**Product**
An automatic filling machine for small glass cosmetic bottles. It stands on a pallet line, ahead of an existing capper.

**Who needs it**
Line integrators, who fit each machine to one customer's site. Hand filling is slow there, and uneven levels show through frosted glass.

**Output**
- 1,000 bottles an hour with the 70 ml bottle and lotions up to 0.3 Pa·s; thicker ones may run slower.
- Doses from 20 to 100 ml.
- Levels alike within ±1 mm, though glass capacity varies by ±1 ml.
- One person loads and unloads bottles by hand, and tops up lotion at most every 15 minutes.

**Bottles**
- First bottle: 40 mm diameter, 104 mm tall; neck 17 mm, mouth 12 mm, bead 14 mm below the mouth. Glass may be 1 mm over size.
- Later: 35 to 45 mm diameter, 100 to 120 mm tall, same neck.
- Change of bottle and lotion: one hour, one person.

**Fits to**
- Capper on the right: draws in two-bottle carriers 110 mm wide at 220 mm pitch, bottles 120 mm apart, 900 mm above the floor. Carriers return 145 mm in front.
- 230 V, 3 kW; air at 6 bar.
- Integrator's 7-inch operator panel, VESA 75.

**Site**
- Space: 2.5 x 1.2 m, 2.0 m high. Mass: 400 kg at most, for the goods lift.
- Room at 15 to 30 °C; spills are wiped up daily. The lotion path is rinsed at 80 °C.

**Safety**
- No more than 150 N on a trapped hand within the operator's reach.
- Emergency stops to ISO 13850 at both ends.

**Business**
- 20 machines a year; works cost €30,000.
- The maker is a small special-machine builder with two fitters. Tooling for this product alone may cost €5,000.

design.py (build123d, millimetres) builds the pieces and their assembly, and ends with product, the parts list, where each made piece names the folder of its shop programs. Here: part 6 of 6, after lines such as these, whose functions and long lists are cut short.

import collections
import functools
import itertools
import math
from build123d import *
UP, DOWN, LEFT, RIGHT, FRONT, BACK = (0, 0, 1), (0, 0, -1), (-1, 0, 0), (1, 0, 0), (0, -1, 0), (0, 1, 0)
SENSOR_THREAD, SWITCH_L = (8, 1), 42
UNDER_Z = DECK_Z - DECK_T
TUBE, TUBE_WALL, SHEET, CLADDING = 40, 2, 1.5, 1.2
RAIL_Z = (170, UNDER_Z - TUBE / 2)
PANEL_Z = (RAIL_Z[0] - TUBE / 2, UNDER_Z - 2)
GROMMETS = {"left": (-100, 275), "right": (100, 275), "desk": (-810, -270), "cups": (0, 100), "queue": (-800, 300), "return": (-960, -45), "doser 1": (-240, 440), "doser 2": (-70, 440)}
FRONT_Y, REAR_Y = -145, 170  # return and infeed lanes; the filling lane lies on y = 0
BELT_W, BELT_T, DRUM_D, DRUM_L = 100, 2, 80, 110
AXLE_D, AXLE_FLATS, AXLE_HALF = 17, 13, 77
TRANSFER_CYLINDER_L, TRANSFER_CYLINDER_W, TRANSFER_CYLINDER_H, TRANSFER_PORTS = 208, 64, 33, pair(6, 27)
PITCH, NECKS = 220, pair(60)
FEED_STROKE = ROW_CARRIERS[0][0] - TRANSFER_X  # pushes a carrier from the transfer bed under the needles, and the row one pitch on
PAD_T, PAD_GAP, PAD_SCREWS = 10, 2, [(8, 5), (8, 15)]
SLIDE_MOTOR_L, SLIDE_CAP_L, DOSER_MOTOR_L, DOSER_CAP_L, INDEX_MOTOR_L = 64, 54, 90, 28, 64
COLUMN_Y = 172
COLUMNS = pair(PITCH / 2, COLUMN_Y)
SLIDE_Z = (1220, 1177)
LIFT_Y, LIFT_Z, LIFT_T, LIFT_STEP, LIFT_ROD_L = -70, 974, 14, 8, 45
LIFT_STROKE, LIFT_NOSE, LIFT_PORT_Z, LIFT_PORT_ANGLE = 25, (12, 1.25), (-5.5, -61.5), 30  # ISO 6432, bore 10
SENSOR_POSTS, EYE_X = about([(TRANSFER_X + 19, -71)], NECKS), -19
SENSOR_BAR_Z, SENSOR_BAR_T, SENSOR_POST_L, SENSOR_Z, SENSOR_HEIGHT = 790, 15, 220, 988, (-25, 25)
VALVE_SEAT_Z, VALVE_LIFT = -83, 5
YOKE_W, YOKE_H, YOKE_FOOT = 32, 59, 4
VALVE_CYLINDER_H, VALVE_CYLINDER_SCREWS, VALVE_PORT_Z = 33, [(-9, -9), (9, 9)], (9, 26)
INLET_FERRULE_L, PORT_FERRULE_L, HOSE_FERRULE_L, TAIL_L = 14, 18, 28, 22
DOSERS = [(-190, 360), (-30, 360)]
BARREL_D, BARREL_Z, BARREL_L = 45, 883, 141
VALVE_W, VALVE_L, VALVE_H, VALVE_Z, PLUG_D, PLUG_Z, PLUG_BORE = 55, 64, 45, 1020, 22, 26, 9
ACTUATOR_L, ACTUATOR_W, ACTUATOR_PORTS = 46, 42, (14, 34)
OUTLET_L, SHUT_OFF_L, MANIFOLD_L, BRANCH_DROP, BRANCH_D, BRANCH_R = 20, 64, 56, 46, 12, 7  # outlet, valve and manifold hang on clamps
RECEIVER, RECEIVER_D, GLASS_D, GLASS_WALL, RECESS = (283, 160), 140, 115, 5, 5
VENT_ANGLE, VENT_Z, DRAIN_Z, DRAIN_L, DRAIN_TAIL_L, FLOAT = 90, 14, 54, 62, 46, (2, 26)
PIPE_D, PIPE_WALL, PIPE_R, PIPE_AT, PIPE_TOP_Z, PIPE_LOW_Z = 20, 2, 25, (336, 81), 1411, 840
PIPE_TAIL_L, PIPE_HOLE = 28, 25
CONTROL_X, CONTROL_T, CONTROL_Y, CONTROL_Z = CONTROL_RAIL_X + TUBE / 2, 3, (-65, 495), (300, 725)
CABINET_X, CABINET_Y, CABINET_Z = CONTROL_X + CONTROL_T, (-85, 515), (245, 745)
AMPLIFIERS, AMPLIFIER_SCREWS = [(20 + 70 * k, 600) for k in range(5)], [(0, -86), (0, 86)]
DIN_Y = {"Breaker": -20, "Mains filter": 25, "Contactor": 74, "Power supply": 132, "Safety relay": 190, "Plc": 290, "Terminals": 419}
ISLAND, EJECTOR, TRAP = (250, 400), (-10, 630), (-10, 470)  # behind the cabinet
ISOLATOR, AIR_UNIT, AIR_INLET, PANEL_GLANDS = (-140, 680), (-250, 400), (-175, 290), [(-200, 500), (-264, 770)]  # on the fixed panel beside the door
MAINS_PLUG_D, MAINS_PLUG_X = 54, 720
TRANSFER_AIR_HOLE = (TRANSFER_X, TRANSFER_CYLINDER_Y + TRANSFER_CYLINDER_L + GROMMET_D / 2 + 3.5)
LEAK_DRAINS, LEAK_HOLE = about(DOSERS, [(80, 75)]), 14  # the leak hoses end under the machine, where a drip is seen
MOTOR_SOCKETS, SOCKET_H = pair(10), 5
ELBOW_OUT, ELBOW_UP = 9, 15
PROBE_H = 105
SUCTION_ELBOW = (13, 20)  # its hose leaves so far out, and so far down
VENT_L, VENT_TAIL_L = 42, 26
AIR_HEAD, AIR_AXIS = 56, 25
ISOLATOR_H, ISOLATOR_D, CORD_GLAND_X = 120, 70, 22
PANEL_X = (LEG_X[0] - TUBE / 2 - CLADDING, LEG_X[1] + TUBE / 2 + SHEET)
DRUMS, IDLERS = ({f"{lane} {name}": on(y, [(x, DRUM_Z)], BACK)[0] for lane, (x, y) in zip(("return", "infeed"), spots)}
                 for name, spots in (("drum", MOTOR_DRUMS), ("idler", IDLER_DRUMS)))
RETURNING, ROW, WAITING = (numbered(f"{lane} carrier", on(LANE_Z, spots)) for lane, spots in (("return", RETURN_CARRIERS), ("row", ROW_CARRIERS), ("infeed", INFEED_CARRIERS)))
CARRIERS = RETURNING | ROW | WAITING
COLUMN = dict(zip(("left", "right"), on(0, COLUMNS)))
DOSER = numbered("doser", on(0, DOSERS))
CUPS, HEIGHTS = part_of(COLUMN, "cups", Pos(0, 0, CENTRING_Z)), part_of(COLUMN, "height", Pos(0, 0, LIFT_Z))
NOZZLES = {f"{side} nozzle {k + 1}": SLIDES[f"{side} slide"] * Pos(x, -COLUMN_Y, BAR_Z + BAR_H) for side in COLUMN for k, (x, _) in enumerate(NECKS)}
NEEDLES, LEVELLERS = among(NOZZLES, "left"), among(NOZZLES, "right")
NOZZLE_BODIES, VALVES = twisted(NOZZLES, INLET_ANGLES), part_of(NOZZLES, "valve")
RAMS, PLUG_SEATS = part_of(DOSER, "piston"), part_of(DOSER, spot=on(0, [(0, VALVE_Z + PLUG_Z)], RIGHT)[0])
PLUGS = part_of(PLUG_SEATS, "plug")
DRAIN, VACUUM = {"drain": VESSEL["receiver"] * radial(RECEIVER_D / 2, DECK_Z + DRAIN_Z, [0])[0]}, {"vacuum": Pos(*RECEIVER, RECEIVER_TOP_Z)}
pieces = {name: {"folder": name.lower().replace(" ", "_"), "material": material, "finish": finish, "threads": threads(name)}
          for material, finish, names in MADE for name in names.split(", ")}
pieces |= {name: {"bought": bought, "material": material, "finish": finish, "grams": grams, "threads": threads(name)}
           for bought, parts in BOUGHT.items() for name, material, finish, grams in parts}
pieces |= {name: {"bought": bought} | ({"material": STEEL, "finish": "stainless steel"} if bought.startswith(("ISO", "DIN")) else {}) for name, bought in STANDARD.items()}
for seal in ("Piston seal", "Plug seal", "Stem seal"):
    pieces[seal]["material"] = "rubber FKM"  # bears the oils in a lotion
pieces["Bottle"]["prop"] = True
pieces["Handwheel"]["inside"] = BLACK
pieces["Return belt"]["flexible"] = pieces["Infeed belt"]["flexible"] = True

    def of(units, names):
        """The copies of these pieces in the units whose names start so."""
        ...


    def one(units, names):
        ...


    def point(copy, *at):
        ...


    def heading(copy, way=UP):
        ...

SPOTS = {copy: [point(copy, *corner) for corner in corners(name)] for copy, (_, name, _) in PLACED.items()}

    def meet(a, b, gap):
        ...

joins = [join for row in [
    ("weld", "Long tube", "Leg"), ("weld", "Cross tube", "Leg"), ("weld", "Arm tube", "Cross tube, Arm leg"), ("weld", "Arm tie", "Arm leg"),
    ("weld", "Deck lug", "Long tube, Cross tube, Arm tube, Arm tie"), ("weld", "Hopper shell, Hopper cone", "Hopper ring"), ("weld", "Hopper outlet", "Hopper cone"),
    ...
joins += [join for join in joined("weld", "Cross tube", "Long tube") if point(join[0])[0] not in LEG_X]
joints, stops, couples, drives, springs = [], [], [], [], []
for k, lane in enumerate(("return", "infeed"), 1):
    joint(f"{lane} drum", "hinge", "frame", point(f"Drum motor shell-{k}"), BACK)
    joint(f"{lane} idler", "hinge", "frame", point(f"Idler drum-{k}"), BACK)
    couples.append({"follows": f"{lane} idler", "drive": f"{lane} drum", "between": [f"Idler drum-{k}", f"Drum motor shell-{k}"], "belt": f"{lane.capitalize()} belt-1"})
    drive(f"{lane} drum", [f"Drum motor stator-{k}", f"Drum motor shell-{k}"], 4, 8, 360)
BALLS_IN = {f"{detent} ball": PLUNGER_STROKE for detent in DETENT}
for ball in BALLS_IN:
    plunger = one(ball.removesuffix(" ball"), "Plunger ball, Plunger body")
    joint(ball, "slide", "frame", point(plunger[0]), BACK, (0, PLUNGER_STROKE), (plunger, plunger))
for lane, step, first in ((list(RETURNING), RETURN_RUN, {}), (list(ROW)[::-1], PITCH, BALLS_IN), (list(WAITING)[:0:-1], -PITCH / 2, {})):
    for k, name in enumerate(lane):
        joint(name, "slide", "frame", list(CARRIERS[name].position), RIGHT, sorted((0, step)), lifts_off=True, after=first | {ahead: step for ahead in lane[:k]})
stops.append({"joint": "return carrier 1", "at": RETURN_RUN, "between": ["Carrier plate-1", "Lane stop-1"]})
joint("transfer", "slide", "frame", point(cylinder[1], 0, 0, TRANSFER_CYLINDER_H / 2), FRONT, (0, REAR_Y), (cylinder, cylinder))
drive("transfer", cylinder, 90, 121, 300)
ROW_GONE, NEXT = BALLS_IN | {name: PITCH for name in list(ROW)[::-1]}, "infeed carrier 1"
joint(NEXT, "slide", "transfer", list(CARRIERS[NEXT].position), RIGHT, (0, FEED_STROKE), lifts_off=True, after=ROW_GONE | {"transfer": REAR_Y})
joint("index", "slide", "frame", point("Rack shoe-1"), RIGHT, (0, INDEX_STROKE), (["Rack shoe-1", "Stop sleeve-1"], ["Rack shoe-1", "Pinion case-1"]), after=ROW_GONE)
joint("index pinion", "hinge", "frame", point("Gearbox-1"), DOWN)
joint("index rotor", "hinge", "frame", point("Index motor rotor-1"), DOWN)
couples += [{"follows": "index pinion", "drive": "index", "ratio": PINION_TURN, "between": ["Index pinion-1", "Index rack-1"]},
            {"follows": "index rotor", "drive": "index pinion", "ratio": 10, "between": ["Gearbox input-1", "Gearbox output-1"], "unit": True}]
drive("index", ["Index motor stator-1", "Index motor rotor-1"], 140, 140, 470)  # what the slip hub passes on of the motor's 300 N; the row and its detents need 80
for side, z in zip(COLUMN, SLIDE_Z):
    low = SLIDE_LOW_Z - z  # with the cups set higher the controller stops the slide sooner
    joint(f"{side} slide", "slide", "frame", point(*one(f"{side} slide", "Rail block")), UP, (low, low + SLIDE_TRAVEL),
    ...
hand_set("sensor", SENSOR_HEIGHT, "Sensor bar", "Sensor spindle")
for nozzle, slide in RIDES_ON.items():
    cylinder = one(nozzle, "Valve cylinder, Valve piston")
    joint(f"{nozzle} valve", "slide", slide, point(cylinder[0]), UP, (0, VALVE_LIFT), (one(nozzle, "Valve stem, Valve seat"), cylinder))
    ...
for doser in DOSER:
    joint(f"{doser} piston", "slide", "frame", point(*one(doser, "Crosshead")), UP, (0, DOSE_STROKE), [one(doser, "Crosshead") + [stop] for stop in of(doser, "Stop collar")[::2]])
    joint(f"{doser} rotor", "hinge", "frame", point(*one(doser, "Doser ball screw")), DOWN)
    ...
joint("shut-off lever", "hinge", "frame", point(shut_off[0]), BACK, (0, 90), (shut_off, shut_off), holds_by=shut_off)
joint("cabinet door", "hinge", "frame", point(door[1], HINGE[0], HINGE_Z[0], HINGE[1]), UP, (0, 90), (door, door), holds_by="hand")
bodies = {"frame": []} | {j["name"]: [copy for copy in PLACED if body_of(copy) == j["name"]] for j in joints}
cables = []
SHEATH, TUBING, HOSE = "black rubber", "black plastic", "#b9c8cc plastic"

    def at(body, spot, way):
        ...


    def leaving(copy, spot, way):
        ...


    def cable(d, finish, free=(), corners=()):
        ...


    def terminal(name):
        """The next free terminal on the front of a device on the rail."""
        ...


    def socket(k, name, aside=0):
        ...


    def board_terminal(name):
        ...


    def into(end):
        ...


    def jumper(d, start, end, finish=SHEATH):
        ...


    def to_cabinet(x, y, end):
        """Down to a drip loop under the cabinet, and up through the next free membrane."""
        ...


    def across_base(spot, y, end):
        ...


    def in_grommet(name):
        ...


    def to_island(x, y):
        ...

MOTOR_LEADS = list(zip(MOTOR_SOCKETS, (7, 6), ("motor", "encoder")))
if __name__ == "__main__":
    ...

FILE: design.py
    for k, (side, doser, lean) in enumerate(zip(COLUMN, DOSER, (-0.55, 0))):
        column_x, outward, hole = COLUMNS[k][0], 2 * k - 1, GROMMETS[side]
        behind = column_x + 12 * outward, COLUMN_Y + 92  # between the column and the hopper

        def down_behind(x, y, height):
            """Comes down from the arch over the column, towards that place in the grommet."""
            bx, by = behind[0] + x - hole[0], behind[1] + (y - hole[1]) / 2
            return at("frame", (bx + lean * (height - 1400), by, height), (-lean / 2, 0, -1)) + at("frame", (bx, by, 1380), DOWN) + at("frame", (bx, by, 1260), DOWN)

        for (dx, _), d, name in MOTOR_LEADS:
            x, y = in_grommet(side)
            top = leaving(f"Slide brake and encoder-{k + 1}", (dx, 0, SLIDE_CAP_L + SOCKET_H), UP) + at("frame", (column_x + dx + 90 * lean, COLUMN_Y + 46, 1590), (2 * lean, 1, 0))
            cable(d, SHEATH, top + down_behind(x, y, 1530), [(x, y, 930)] + to_cabinet(x, y, socket(k + 1, name)))

        def rise(n):
            """A place in the bundle that goes up in front of the handwheel."""
            x, y = column_x + 14 * k + 4 * (n % 2), 2 + 4 * (n // 2)
            return at(f"{side} slide", (x, y, SLIDE_Z[k] + 240), (lean / 2, 0, 1)) + at(f"{side} slide", (x + 130 * lean, y + 20, 1600), UP)

        for n, elbow in enumerate(of(f"{side} nozzle", "Flow control")):
            x, y = in_grommet(side)
            cable(4, TUBING, leaving(elbow, (0, ELBOW_UP, ELBOW_OUT), BACK) + rise(n) + down_behind(x, y, 1560), [(x, y, 930)] + to_island(x, y))
        for n, cylinder in enumerate(of(side, "Valve cylinder"), 4):
            x, y = in_grommet(side)
            lead = leaving(cylinder, (-7, 2.5 - YOKE_W / 2, VALVE_CYLINDER_H), UP)
            cable(3, SHEATH, lead + rise(n) + down_behind(x, y, 1560), [(x, y, 930)] + to_cabinet(x, y, terminal("Plc")))
        for switch in of(side, "Proximity switch"):
            (x, y), (sx, sy, sz) = in_grommet(side), point(switch, 0, 0, SWITCH_L)
            cable(3, SHEATH, corners=[(sx, sy, sz), (sx, sy + 13, sz), (sx, sy + 13, 1040), (x, y, 930)] + to_cabinet(x, y, terminal("Plc")))
        for elbow in of(doser, "Flow control"):
            (x, y), start = in_grommet(doser), point(elbow, 0, ELBOW_UP, ELBOW_OUT)
            cable(4, TUBING, corners=[start, (*start[:2], 970), (x, y, 915)] + to_island(x, y))
        (x, y), start = in_grommet(doser), point(*one(doser, "Rotary actuator"), 0, -ACTUATOR_W / 2, -ACTUATOR_L / 2)
        cable(4, SHEATH, corners=[start, (*start[:2], 970), (x, y, 915)] + across_base((x, y, 300), 340 + 8 * k, terminal("Plc")))
        for elbow, (ahead, z) in zip(of(f"{side} height", "Flow control"), ((24, 940), (18, 955))):
            x, y = in_grommet("cups")
            loop = leaving(elbow, (0, ELBOW_UP, ELBOW_OUT), BACK) + at(f"{side} height", (column_x - 50 * outward, COLUMN_Y + LIFT_Y - ahead, z), (-outward, 0, 0))
            cable(4, TUBING, loop, [(x, y, 895)] + to_island(x, y))
        for n, ((dx, _), d, name) in enumerate(MOTOR_LEADS):
            x, y, z = point(f"Doser encoder-{k + 1}", dx, 0, DOSER_CAP_L + SOCKET_H)
            cable(d, SHEATH, corners=[(x, y, z)] + across_base((x, y, z - 70 + 15 * k), 298 + 18 * k + 9 * n, socket(k + 3, name)))
        jumper(4, board_terminal(f"{side} brake"), socket(k + 1, "motor", 10))
        sensor, (x, y) = of("sensor", "Photo sensor")[k], SENSOR_POSTS[k]
        loop = leaving(sensor, (0, 0, 26), UP) + at("sensor height", (x + EYE_X, y - 28, 1008), UP) + at("sensor height", (x - 8, y - 13, 1038), (1, 1.4, 0))
        loop += at("sensor height", (x, y, 1018), DOWN) + at("sensor height", (x, y, SENSOR_BAR_Z - 10), DOWN) + at("frame", (x + 20, y + 130, 740), (0, 1, 1))
        cable(3, SHEATH, loop, across_base((x + 20, y + 180, 760), 180 + 6 * k, terminal("Plc")))
        x, y, z = point(f"Drum motor stator-{k + 1}", 0, 0, outward * AXLE_HALF)
        cable(6, SHEATH, corners=[(x, y, z), (x, y + 45 * outward, z)] + across_base((x, y + 45 * outward, 540), 196 + 8 * k, terminal("Terminals")))
        x, y, z = point(of("transfer", "Flow control")[k], 0, ELBOW_UP, ELBOW_OUT)
        cable(4, TUBING, corners=[(x, y, z)] + to_island(x, y))
        x, y = in_grommet("cups")
        loop = leaving(*one(side, "Lift cylinder"), (5.6, 0, -34), RIGHT) + at(f"{side} height", (column_x - 50 * outward, COLUMN_Y + LIFT_Y - 21, 947), (-outward, 0, 0))
        cable(3, SHEATH, loop, [(x, y, 895)] + to_cabinet(x, y, terminal("Plc")))

    for n, ((dx, _), d, name) in enumerate(MOTOR_LEADS):
        x, y, z = point("Index encoder-1", dx, 0, DOSER_CAP_L + SOCKET_H)
        cable(d, SHEATH, corners=[(x, y, z)] + across_base((x, y, z - 55), 140 + 9 * n, socket(0, name)))
    for n, switch in enumerate(of("index", "Proximity switch")):
        x, y, z = point(switch, 0, 0, SWITCH_L)
        cable(3, SHEATH, corners=[(x, y, z)] + across_base((x, y, 600), 124 + 5 * n, terminal("Plc")))
    (x, y), (sx, sy, sz) = in_grommet("left"), point(*one("infeed end", "Proximity switch"), 0, 0, SWITCH_L)
    cable(3, SHEATH, corners=[(sx, sy, sz), (sx + 27, sy, sz), (sx + 27, y - 8, sz), (x, y, sz + 6)] + to_cabinet(x, y, terminal("Plc")))
    (x, y), (sx, sy, sz) = in_grommet("return"), point(*one("return end", "Proximity switch"), 0, 0, SWITCH_L)
    cable(3, SHEATH, corners=[(sx, sy, sz), (sx - 20, sy, sz), (sx - 20, y, sz + 8), (x, y, sz + 8)] + across_base((x, y, 600), 119, terminal("Plc")))
    for d, start, y_across, device in ((6, point("Touch panel-1", 90, 0, 220), 160, "Plc"), (5, point("Emergency stop box-1", -34, -8, 40), 168, "Safety relay"),
                                       (4, point("Reset box-1", 34, -8, 40), 174, "Safety relay")):
        x, y = in_grommet("desk")
        cable(d, SHEATH, corners=[start, (x, y, start[2])] + across_base((x, y, 520), y_across, terminal(device)))
    (x, y), (sx, sy, sz) = in_grommet("queue"), point("Photo sensor-1", 0, 0, 26)
    cable(3, SHEATH, corners=[(sx, sy, sz), (sx, y, sz), (x, y, sz)] + across_base((x, y, 520), 215, terminal("Plc")))
    x, y = in_grommet("right")
    loop = leaving("Level probe-1", (0, 0, PROBE_H), UP) + at("frame", (58, 400, 1530), RIGHT) + at("frame", (74, 400, 1500), DOWN) + at("frame", (60, 370, 1425), (0, -1, -0.5))
    cable(4, SHEATH, loop, [(80, 310, 1415), (100, 262, 1415), (100, 262, 1200), (x, y, 930)] + to_cabinet(x, y, terminal("Plc")))
    (x, y), (sx, sy, sz) = in_grommet("right"), point("Vent valve-1", 0, 0, VENT_L)
    cable(4, SHEATH, corners=[(sx, sy, sz), (sx, sy + 30, sz), (sx, sy + 30, 915), (160, 265, 915), (x, y, 915)] + to_cabinet(x, y, terminal("Plc")))
    (x, y), start = TRANSFER_AIR_HOLE, point("Transfer cylinder-1", 0, TRANSFER_CYLINDER_L, 16)
    cable(3, SHEATH, corners=[start, (x, y + 8, start[2])] + across_base((x, y + 8, 280), 260, terminal("Plc")))
    x, y, z = point("Float switch-1", 0, 0, -11)
    cable(4, SHEATH, corners=[(x, y, z)] + across_base((x, y, 800), 225, terminal("Plc")))
    x, y, z = CONTROL_X - 12, ISLAND[0] + 80, ISLAND[1] - 45
    cable(6, SHEATH, corners=[(x, y, z)] + to_cabinet(x, y, terminal("Plc")))

    # Between the fixed panel and the cabinet
    INSIDE_X, OUTSIDE_X = 320, PANEL_X[1] + 70
    cord_in, gland = point("Isolator-1", CORD_GLAND_X, -ISOLATOR_H / 2 - 20, ISOLATOR_D / 2), point("Cable gland-1")[:2]
    cable(10, SHEATH, corners=[point("Mains plug-1"), (*cord_in[:2], MAINS_PLUG_D / 2), cord_in])
    cable(10, SHEATH, corners=[point("Isolator-1", 0, 0, -20), (gland[0], *ISOLATOR), (gland[0], ISOLATOR[0], RAIL_Z[0]), (*gland, RAIL_Z[0]), (*gland, 300)] + into(terminal("Breaker")))
    GREEN_YELLOW = "#9ab820 plastic"
    from_cord, to_deck, to_panel, on_deck, on_panel = (point(tag, 13, 0, 5) for tag in of("", "Earth terminal"))
    cable(4, GREEN_YELLOW, corners=[(*gland, CABINET_Z[0] + 10), (gland[0], gland[1], 280), (gland[0], *from_cord[1:]), from_cord])  # the cord's earth core
    cable(4, GREEN_YELLOW, corners=[on_deck] + to_cabinet(*on_deck[:2], to_deck))
    cable(4, GREEN_YELLOW, corners=[on_panel, (INSIDE_X, *on_panel[1:])] + to_cabinet(INSIDE_X, on_panel[1], to_panel))
    (y, z), start = PANEL_GLANDS[0], point("Air unit-1", 20, 10, 2 * AIR_AXIS)
    for dy, device in ((-2, "Safety relay"), (2, "Plc")):  # dump valve and pressure switch
        cable(4, SHEATH, corners=[start, (OUTSIDE_X + 10, *start[1:]), (OUTSIDE_X + 10, y + dy, z), (INSIDE_X, y + dy, z)] + to_cabinet(INSIDE_X, y + dy, terminal(device)))
    (y, z), start, tied_z = PANEL_GLANDS[1], point("Emergency stop box-2", 0, 34, 20), UNDER_Z - TUBE - 4  # tied along under the arm
    cable(6, SHEATH, corners=[start, (start[0] - 30, *start[1:]), (start[0] - 90, y, tied_z), (OUTSIDE_X + 60, y, tied_z), (OUTSIDE_X, y, z), (INSIDE_X, y, z)]
          + to_cabinet(INSIDE_X, y, terminal("Safety relay")))

    # Within the cabinet
    for d, first, second in ((6, "Breaker", "Mains filter"), (6, "Mains filter", "Contactor"), (6, "Mains filter", "Power supply"), (6, "Power supply", "Terminals"),
                             (5, "Terminals", "Plc"), (5, "Terminals", "Safety relay"), (4, "Safety relay", "Contactor"), (4, "Contactor", "Safety relay"),
                             (5, "Safety relay", "Terminals"), (4, "Safety relay", "Plc"), (5, "Plc", "Terminals")):
        jumper(d, terminal(first), terminal(second))
    jumper(4, terminal("Safety relay"), board_terminal("supply"))
    jumper(4, terminal("Plc"), board_terminal("release"))
    for k in range(len(AMPLIFIERS)):
        jumper(6, terminal("Contactor"), socket(k, "mains"))
        for name, source, finish in (("bus", "Plc", "green plastic"), ("torque off", "Safety relay", "yellow plastic")):  # each is looped on from drive to drive
            jumper(5, socket(k - 1, name, 8) if k else terminal(source), socket(k, name, -8), finish)
    jumper(4, point("Cabinet fan-1", 0, -40, -12), terminal("Terminals"))

    AIR_X, HEAD, AIR_TUBE = CONTROL_X - AIR_AXIS, AIR_HEAD / 2, "blue plastic"
    cable(8, AIR_TUBE, leaving("Air unit-1", (HEAD, 0, AIR_AXIS), RIGHT) + at("frame", (OUTSIDE_X, AIR_INLET[0], AIR_INLET[1] + 50), DOWN) + leaving("Air inlet-1", (0, 0, 24), DOWN))
    x, y, z = CONTROL_X - 12, ISLAND[0] - 88, ISLAND[1]  # the island's supply ports
    for d, corners_of_tube in (
            (8, [(PANEL_X[1] - 10, *AIR_INLET), (x - 50, *AIR_INLET), (x - 50, 20, AIR_INLET[1]), (x, y - 60, z - 36), (x, y, z - 36)]),
            (6, [(x, y, z + 36), (x, y - 40, z + 36), (80, y - 40, z + 36), (80, *EJECTOR), (AIR_X - AIR_AXIS, *EJECTOR)]),
            (8, [(AIR_X, EJECTOR[0] - HEAD, EJECTOR[1]), (AIR_X, -100, EJECTOR[1]), (AIR_X, -100, TRAP[1]), (AIR_X, TRAP[0] - HEAD, TRAP[1])])):
        cable(d, AIR_TUBE, corners=corners_of_tube)
    cable(4, SHEATH, corners=[(x, EJECTOR[0] + HEAD, EJECTOR[1])] + across_base((x, 155, EJECTOR[1]), 155, terminal("Plc")))
    cable(14, HOSE, at("frame", (*PIPE_AT, PIPE_LOW_Z - PIPE_TAIL_L), DOWN) + at("frame", (285, PIPE_AT[1], 762), LEFT) + at("frame", (CONTROL_X, PIPE_AT[1], 762), LEFT)
          + at("frame", (105, 90, 680), DOWN) + at("frame", (140, 90, 540), (0.3, -0.3, -1)) + at("frame", (AIR_X, TRAP[0] + HEAD, TRAP[1]), FRONT))

    # Hoses hang freely: braided 8 x 12 for 25 bar for the dose, 12 x 16 for the feed, 8 x 10 for suction, balance and leaks, 16 x 20 for the drain.
    # The full rate, 46 ml/s, is for thin lotions up to 0.3 Pa s: 0.2 bar to draw them, 3.5 bar to deliver. Thicker ones are dosed more slowly.
    def tail(copy, way):
        return leaving(copy, (0, 0, TAIL_L), way)

    def barb_end(copy, way):
        return leaving(copy, (0, 0, -HOSE_FERRULE_L), way)

    def suction(k):
        return leaving(f"Suction elbow-{k}", (0, -SUCTION_ELBOW[1], SUCTION_ELBOW[0]), BACK)

    LEVEL_TAILS = of("right", "Hose tail")
    cable(12, HOSE, barb_end("Hose ferrule-1", DOWN) + at("left slide", (-242, 100, 1125), (0, 0.2, -1)) + at("frame", (-215, 185, 1005), (0.3, 1, 0)) + barb_end("Hose ferrule-3", UP))
    cable(12, HOSE, barb_end("Hose ferrule-2", DOWN) + at("left slide", (23, 100, 1125), (0.2, 0.2, -1)) + at("frame", (-12, 170, 985), (-0.2, 1, 0)) + barb_end("Hose ferrule-4", UP))
    cable(16, HOSE, barb_end("Feed branch-1", DOWN) + at("frame", (-160, 500, 990), (-0.6, 0.1, 0.8)) + barb_end("Feed ferrule-1", UP))
    cable(16, HOSE, barb_end("Feed branch-2", DOWN) + at("frame", (-20, 545, 998), (-0.4, 0, 1)) + at("frame", (DOSERS[1][0], 490, VALVE_Z + PLUG_Z), FRONT) + barb_end("Feed ferrule-2", UP))
    cable(10, HOSE, tail(LEVEL_TAILS[0], UP) + at("right slide", (140, 38, 1195), (1, 0.2, 0.3)) + at("right slide", (232, 30, 1214), (1, 0.1, 0.3))
          + at("frame", (258, 50, 1240), (-0.3, 0.6, 0.8)) + suction(1))
    cable(10, HOSE, tail(LEVEL_TAILS[1], UP) + at("right slide", (212, 52, 1135), (0.2, 0, -1)) + at("right slide", (246, 56, 1095), RIGHT) + at("right slide", (278, 62, 1150), UP) + suction(2))
    cable(10, HOSE, leaving("Vent valve-1", (0, VENT_TAIL_L, SUCTION_ELBOW[0]), BACK) + suction(3))
    for leak, spot in zip(of("doser", "Hose tail"), LEAK_DRAINS):
        cable(10, HOSE, tail(leak, UP), [(*spot, 790), (*spot, PANEL_Z[0] - 30)])
    cable(20, HOSE, leaving("Drain tail-1", (0, 0, -DRAIN_TAIL_L), DOWN) + at("frame", (570, RECEIVER[1], 850), (0.6, 0, -1))  # falls along the arm, clear of the cabinet's door
          + at("frame", (700, 130, 790), (1, 0, -0.05)) + at("frame", (960, 130, 775), (1, 0, -0.05)) + at("frame", (1050, 130, 680), DOWN) + at("frame", (1050, 130, 400), DOWN))


    OUT, IN = "along its own axis", "against its own axis"

    def step(names, way):
        return {"put": names, "from": heading(names[0], UP if way == OUT else DOWN) if way in (OUT, IN) else list(way)}

    def put(units, *rows):
        """Rows are ready steps, or (way, pieces); pieces with + between them go in as one."""
        steps = []
        for row in rows:
            if isinstance(row, list):
                steps += row
                continue
            way, names = row
            for name in names.split(", "):
                if "+" in name:
                    steps += [step(list(parts), way) for parts in zip(*(of(units, part) for part in name.split(" + ")))]
                    continue
                ways = {}
                for copy in of(units, name):
                    ways.setdefault(tuple(step([copy], way)["from"]), []).append(copy)
                steps += [step(alike, direction) for direction, alike in ways.items()]
        return steps

    def aside(name, way, steps):
        """Built on the bench, then put in as one; way may be a path."""
        return [{"group": name, "steps": steps}, {"put": [f"@{name}"], **({"path": way} if isinstance(way, list) else {"from": list(way)})}]

    def each(units, build):
        return [s for unit in units for s in build(unit)]

    def clamped(unit):
        return [step([half], heading(half, way)) for half, way in zip(one(unit, "Ferrule clamp, Ferrule clamp half"), (FRONT, BACK))]

    def hose_end(unit):
        return put(unit, (OUT, "Small ferrule gasket"), (IN, "Hose ferrule, Feed ferrule"), (OUT, "Hose sleeve, Feed sleeve"), clamped(unit))

    def drum_set(unit):
        drum = [(BACK, "Drum motor stator + Drum motor shell, Idler axle, Idler drum")]
        drum += [[step(list(rings), way)] for *rings, way in zip(of(unit, "Idler bearing inner"), of(unit, "Idler bearing outer"), (FRONT, BACK))]
        hangers = [step([hanger], way) for hanger, way in zip(of(unit, "Drum hanger, Idler hanger"), (BACK, FRONT))]
        return aside(f"{unit} set", DOWN, put(unit, *drum, hangers, (OUT, "Tension screw, Take-up screw"))) + put(unit, (OUT, "Hanger screw"))

    def carrier(unit):
        return aside(f"{unit} set", UP, put(unit, (DOWN, "Carrier bridge, Jaw bar"), (UP, "Puck half"), (DOWN, "Jaw screw, Carrier plate"),
                                            (OUT, "Bridge screw, Carrier end plate, End plate screw")))

    def fixed_bearing(unit, way):
        housing = put(unit, (IN, "Bearing housing, Fixed bearing outer + Fixed bearing inner, Bearing cap"), (OUT, "Cap screw"))
        return aside(f"{unit} bearing", way, housing) + put(unit, (OUT, "Bearing lock nut, Jaw coupling"))

    def collar(unit, k, way):
        return [step([of(unit, "Shaft collar")[k]], way), step([of(unit, "Collar screw")[k]], OUT)]

    def handwheel(unit):
        return collar(unit, 0, UP) + put(unit, (OUT, "Counter block, Counter screw, Position counter + Counter sleeve, Sleeve screw, Handwheel, Wheel screw, Wheel handle"))

    def column(side):
        cups = put(f"{side} cups", (FRONT, "Rail block, Centring plate"), (OUT, "Block screw"), (FRONT, "Centring arm"), (OUT, "Plate screw, Guide bush, Guide bush screw"))
        slide = put(f"{side} slide", (FRONT, "Rail block, Slide plate"), (OUT, "Block screw"), (FRONT, "Nut bracket"), (OUT, "Plate screw"),
                    put(side, (UP, "Slide ball screw + Slide ball nut")), (OUT, "Nut screw, Nozzle arm, Arm screw, Spindle sleeve, Nozzle bar, Bar screw"))
        cylinder = aside(f"{side} lift cylinder", DOWN, put(side, (DOWN, "Lift cylinder + Lift piston"), put(f"{side} height", (OUT, "Flow control"))))
        lift = put(side, (DOWN, "Lift bracket"), cylinder, (UP, "Nose nut, Plain nut, Lift rod"))
        past_spindle = [{"put": of(side, "Lift rod screw"), "path": [[0, 0, 35], [13, -10, 0], [0, -200, 0]]}]
        steps = put(side, (FRONT, "Column back, Column rail"), (OUT, "Rail screw, Proximity switch, Sensor nut"),
                    aside(f"{side} cup carriage", DOWN, cups), aside(f"{side} nozzle carriage", UP, slide),
                    (OUT, "Stop pin, Stop sleeve"), fixed_bearing(side, UP), (OUT, "Column top, Housing screw, Spindle bush, Height spindle"), handwheel(side),
                    (OUT, "Slide motor stator + Slide motor rotor + Slide brake and encoder, Motor screw, Coupling screw"), (DOWN, "Column post, Cover strip"),
                    collar(side, 1, DOWN), aside(f"{side} lift", DOWN, lift), past_spindle, collar(side, 2, DOWN),
                    (DOWN, "Foot bearing inner + Foot bearing outer, Column foot, Dowel"), (OUT, "Column screw"),
                    (DOWN, "Centring bar"), (OUT, "Centring bar screw"),
                    [step([cover], way) for cover, way in zip(of(side, "Side cover"), (LEFT, RIGHT))], (OUT, "Cover screw"))
        return aside(f"{side} column", UP, steps) + put(side, (OUT, "Foot screw"))

    def nozzle(unit):
        welded = aside(f"{unit} tip", DOWN, put(unit, (DOWN, "Needle holder, Needle, Level holder, Suction tube")))
        body = put(unit, (DOWN, "Valve seat"), welded, (DOWN, "Cone spring, Neck cone, Spring cup"), (UP, "Stem seal"))
        head = put(unit, (DOWN, "Valve cylinder + Valve piston, Stem coupling, Valve stem"))
        inlet = aside(f"{unit} body", DOWN, put(unit, (OUT, "Nozzle body, Level body, Inlet ferrule, Hose tail")))
        return put(unit, inlet, (OUT, "Clamping lever"), body, (UP, "Yoke, Gland"), aside(f"{unit} head", UP, head),
                   (OUT, "Valve cylinder screw, Flow control"), hose_end(unit) if unit in NEEDLES else [])

    def doser(unit):
        lower, upper, (left_seal, right_seal) = of(unit, "Stop collar")[:2], of(unit, "Stop collar")[2:], of(unit, "Plug seal")
        # The plug is pushed 10 through to take its left seal, and then back
        valve = put(unit, (OUT, "Valve block, Port ferrule"), aside(f"{unit} plug set", RIGHT, put(unit, (RIGHT, "Valve plug"), [step([right_seal], RIGHT)])), [step([left_seal], LEFT)],
                    (OUT, "Valve cover, Valve cover screw"), (LEFT, "Rotary actuator + Actuator vane"), (OUT, "Actuator screw, Flow control"))
        cup = aside(f"{unit} leak cup", UP, put(unit, (OUT, "Leak cup, Ram wiper, Hose tail, Doser base, Leak cup screw")))
        steps = put(unit, (DOWN, "Crosshead, Guide ball bush, Doser ball screw + Doser ball nut"), (OUT, "Nut screw, Ram, Ram screw"),
                    (UP, "Guide shaft"), [step(lower, DOWN), step(upper, UP)], (OUT, "Stop collar screw"), fixed_bearing(unit, DOWN),
                    (OUT, "Doser motor plate, Housing screw"), cup, (OUT, "Guide screw"), aside(f"{unit} piston set", UP, put(unit, (OUT, "Dosing piston, Piston seal"))),
                    (OUT, "Doser motor stator + Doser motor rotor + Doser encoder, Motor screw, Coupling screw, Dosing barrel, Barrel gasket, Doser tie rod"),
                    aside(f"{unit} valve", UP, valve), (UP, "Tie rod nut"))
        return aside(f"{unit} set", UP, steps) + put(unit, (OUT, "Doser base screw"), hose_end(f"{unit} outlet"), hose_end(f"{unit} inlet"))

    def with_travel(steps):
        """Gives each step the travel that takes it clear of the pieces it lies in; returns the copies."""
        there, group = [], []
        for s in steps:
            if "group" in s:
                group = with_travel(s["steps"])
                continue
            moved = group if s["put"][0].startswith("@") else s["put"]
            if "from" in s:
                def along(copy):
                    return [sum(p * w for p, w in zip(spot, s["from"])) for spot in SPOTS[copy]]
                s.setdefault("travel", 2 + round(max([max(along(b)) - min(along(a)) for a in moved for b in there if meet(a, b, -0.1)], default=8)))
            there += moved
        return there

    def singly(way, names):
        return [step([copy], way) for copy in of("", names)]

    def within_reach(*rows):
        """What goes onto the cabinet's walls is brought up through its open front."""
        return [s | {"travel": 20} for s in put("cabinet", *rows)]

    GASKETS, GLASSES = of("", "Glass gasket"), of("", "Receiver glass")
    order = put(
        "frame", singly(UP, "Leg"), singly(UP, "Long tube, Cross tube, Arm tube, Arm leg, Arm tie, Deck lug"),
        (OUT, "Rivet nut"), (DOWN, "Tube insert, Foot nut, Levelling foot"),
        [{"put": ["Cabinet carrier-1"], "path": [[20, 0, 0], [0, 0, 800]]}], put("air side", (OUT, "Cabinet carrier screw, Valve island, Vacuum ejector, Vacuum trap, Device screw")),
        (OUT, "Deck, Deck screw, Grommet, Pipe grommet, Earth terminal, Toothed washer, Earth screw"),
        put("cabinet", aside("cabinet", RIGHT, within_reach((OUT, "Cabinet, Cable entry, Cable gland, Cable gland nut"))), put("air side", (OUT, "Cabinet screw")),
            aside("control plate", RIGHT, put("controls", (OUT, "Control plate, Servo amplifier, Din rail, Device screw"), (OUT, ", ".join(DIN_Y)),
                                              (OUT, "Board standoff, Brake board, Board screw, Earth terminal, Toothed washer, Earth screw"))),
            put("controls", (OUT, "Cabinet screw")), within_reach((IN, "Cabinet fan"), (OUT, "Fan filter, Fan screw, Plain nut")),
            [{"put": ["Cabinet door-1"], "path": [[0, 0, 22], [100, 0, 0]]}]),
        each(DRUMS | IDLERS, drum_set),
        put("sensor", (OUT, "Wheel pedestal, Pedestal screw")),

        put("index", aside("gearbox", DOWN, put("index", (DOWN, "Gearbox + Gearbox output + Gearbox input"), (RIGHT, "Pinion key"), (OUT, "Slip hub, Pinion set screw"))),
            (OUT, "Gearbox screw, Index motor stator + Index motor rotor + Index encoder, Motor screw, Gearbox clamp screw"),
            (OUT, "Index pinion, Slip hub nut, Proximity switch, Sensor nut")),
        (OUT, "Return bed, Return tail bed, Filling bed, Outfeed bed, Infeed bed, Transfer bed, Washer, Bed screw"),
        [{"put": [belt], "in_place": "threaded"} for belt in of("", "Return belt, Infeed belt")],
        (OUT, "Dead plate, Dead plate screw, Belt guard"), put("detent", (OUT, "Detent block, Detent screw")),
        put(("infeed end", "return end"), (OUT, "End stop, End stop screw, Lane stop, Lane stop screw, Proximity switch, Sensor nut")),
        put("index", (OUT, "Index rail, Rail screw"), (LEFT, "Rail block"),
            (OUT, "Stop pin, Stop sleeve, Rack shoe, Block screw, Index rack, Shoe screw, Pusher pad, Pad screw, Pinion case, Washer, Case screw")),
        (OUT, "Lane skirt, Skirt screw"), (UP, "Green guide"),
        put("transfer", (UP, "Cylinder riser"),
            aside("transfer set", UP, put("transfer", (UP, "Transfer cylinder + Transfer rods"), (FRONT, "Transfer pusher"), (OUT, "Transfer pusher screw, Flow control"))),
            (OUT, "Transfer cylinder screw")),
        (OUT, "Transfer cover, Rack guard"), (LEFT, "Guard end"),
        (OUT, "Guard screw, Queue post, Queue post screw, Photo sensor, Sensor nut, Sensor ball bush, Sensor bush screw"),
        put("sensor", (OUT, "Spindle bush, Sensor spindle"), handwheel("sensor"), collar("sensor", 1, DOWN), (DOWN, "Sensor bar"), collar("sensor", 2, DOWN),
            (OUT, "Sensor post, Post set screw, Sensor clamp, Sensor clamp screw, Photo sensor, Sensor nut")),
        each(COLUMN, column), each(NOZZLES, nozzle), put(tuple(CUPS), (DOWN, "Cup holder, Holder screw, Cup ring, Neck cup")), each(DOSER, doser),
        put("receiver", (OUT, "Receiver sump, Float switch, Receiver rod"), [step([c], UP) for c in (GASKETS[0], GLASSES[0], GASKETS[1])],
            aside("receiver middle", UP, put("receiver", (OUT, "Receiver middle, Check valve, Vent valve"))),
            [step([c], UP) for c in (GASKETS[2], GLASSES[1], GASKETS[3])], aside("receiver lid", UP, put("receiver", (DOWN, "Receiver lid, Receiver spout"), (OUT, "Suction elbow"))), (UP, "Wing nut")),
        put("drain", (RIGHT, "Drain ferrule, Drain check valve, Ferrule gasket, Drain tail")), put("vacuum", (UP, "Vacuum ferrule, Ferrule gasket")),
        aside("vacuum pipe", UP, put("vacuum", (DOWN, "Vacuum pipe, Pipe ferrule, Pipe tail"), (OUT, "Gauge boss, Gauge plug"))), each(DRAIN | VACUUM, clamped),
        put("hopper", (UP, "Post stud, Hopper post"), aside("hopper", UP, put("hopper", (UP, "Hopper outlet, Hopper cone, Hopper ring, Hopper shell"))), (UP, "Hopper screw")),
        put("shut-off", (DOWN, "Ferrule gasket, Hopper valve + Hopper valve ball"), clamped("shut-off")),
        aside("feed manifold", DOWN, put("manifold", (OUT, "Feed manifold"), (IN, "Feed branch"), (OUT, "Feed sleeve, Ferrule gasket"))), clamped("manifold"),
        aside("hopper lid", UP, put("lid", (OUT, "Hopper lid, Lid knob, Knob nut, Level probe, Probe nut"))),
        (OUT, "Panel stand, Stand screw"), (FRONT, "Touch panel"), (OUT, "Touch panel screw, Emergency stop box + Emergency stop button, Reset box + Reset button, Stop station screw"),
        aside("right panel", [[70, 0, 0], [0, 0, -70], [0, -1000, 0]], put("panel", (OUT, "Right panel, Isolator + Isolator grip, Air unit, Panel device screw, Plain nut"),
              (OUT, "Earth screw, Earth terminal, Toothed washer, Earth nut, Cable gland, Cable gland nut, Air inlet, Air inlet nut"))),
        (LEFT, "Left panel"), (OUT, "Long panel"), singly(OUT, "Panel screw"), [{"put": ["Floor pan-1"], "path": [[0, 0, -10], [0, -1000, 0]]}], (DOWN, "Pan screw, Hose grommet"),
        (FRONT, "Mains plug"), each(CARRIERS, carrier), put("detent", (IN, "Plunger body + Plunger ball")), put("return", (UP, "Bottle")))
    with_travel(order)

    # One cycle

    def both(names, value):
        return {name: value for name in names}

    CUP_JOINTS, PISTONS, PLUG_JOINTS = list(CUPS), list(RAMS), list(PLUGS)
    BELT_TURN = math.degrees(PITCH / (DRUM_D / 2 + BELT_T))
    DOSE, SUCK_BACK, GAP = 72, 1, FEED_STROKE - PITCH  # 73 ml, of which the level nozzles leave 72; a bottle holds 75 to its brim
    show = [
        {"move": both(CUP_JOINTS, -LIFT_STROKE) | {"infeed drum": BELT_TURN / 5}, "seconds": 0.35},
        {"move": {"left slide": -120, "right slide": -82}, "seconds": 0.9},  # needles 18 over the bottles' floors, neck cones pressed in by 2
        {"move": both(VALVES, VALVE_LIFT), "seconds": 0.2},
        {"move": both(PISTONS, DOSE + SUCK_BACK) | both(RETURNING, -PITCH) | {"left slide": -50, "return drum": -BELT_TURN, "transfer": REAR_Y}, "seconds": 1.6},
        {"move": both(PISTONS, DOSE), "seconds": 0.1},  # draws the drop back up each needle
        {"move": both(VALVES, 0) | both(PLUG_JOINTS, 90), "seconds": 0.4},
        {"move": both(CUP_JOINTS, 0) | both(PISTONS, 0.6 * DOSE) | BALLS_IN | {NEXT: GAP, "index": GAP + PAD_GAP, "left slide": 0, "right slide": 0}, "seconds": 0.65},
        {"move": both(ROW, PITCH) | both(PISTONS, 0) | {NEXT: FEED_STROKE, "index": FEED_STROKE + PAD_GAP}, "seconds": 0.9},
        {"move": both(PLUG_JOINTS, 0) | both(BALLS_IN, 0) | {"index": 0}, "seconds": 1},
    ]

    BARREL_TOP, BARB_MOUTH = point("Dosing barrel-1", 0, 0, BARREL_L - 10), (0, 0, 2 - HOSE_FERRULE_L)
    flows = [
        {"of": "lotion", "bar": 1, "in": point("Hopper outlet-1", 0, 0, 2 - OUTLET_L), "out": point("Feed branch-1", *BARB_MOUTH),
         "open": {"shut-off lever": 0}, "shut": {"shut-off lever": 90}, "bore": 8},
        {"of": "lotion", "bar": 1, "in": point("Feed ferrule-1", *BARB_MOUTH), "out": BARREL_TOP, "open": {"doser 1 plug": 90}, "shut": {"doser 1 plug": 0}, "bore": 7},
        {"of": "lotion", "bar": 4, "in": BARREL_TOP, "out": point("Hose ferrule-3", *BARB_MOUTH), "open": {"doser 1 plug": 0}, "shut": {"doser 1 plug": 90}, "bore": 5},
        {"of": "lotion", "bar": 4, "in": point("Hose ferrule-1", *BARB_MOUTH), "out": point("Needle-1", 0, 0, 2),
         "open": {"left nozzle 1 valve": VALVE_LIFT}, "shut": {"left nozzle 1 valve": 0}, "bore": 2},
    ]

    product = {
        "name": "Bottle filling machine", "yearly": 20,
        "part_of": "filling and capping line",  # the capper butts on the arm's end, and sends the carriers back by the front lane
        "pieces": pieces, "bodies": bodies, "joins": joins, "joints": joints, "stops": stops, "couples": couples, "springs": springs, "drives": drives,
        "tools": [{"on": tube, "at": point(tube), "payload_kg": 0.5} for tube in ("Needle-1", "Suction tube-1")],  # full hoses
        "cables": cables, "order": order, "show": show,
        "tolerances": {"together": [["Deck", "Column foot"]]},  # dowel holes are reamed with the nozzles over the necks; the programs ream each piece alone
        "spec": {"grams": 320000, "volts": 230, "watts": 3000, "flows": flows, "mates": [["Panel stand-1", "VESA 75"]],  # the mass is an estimate
                 "loads": [{"in": "Dosing barrel-1", "bar": 6}]},
    }
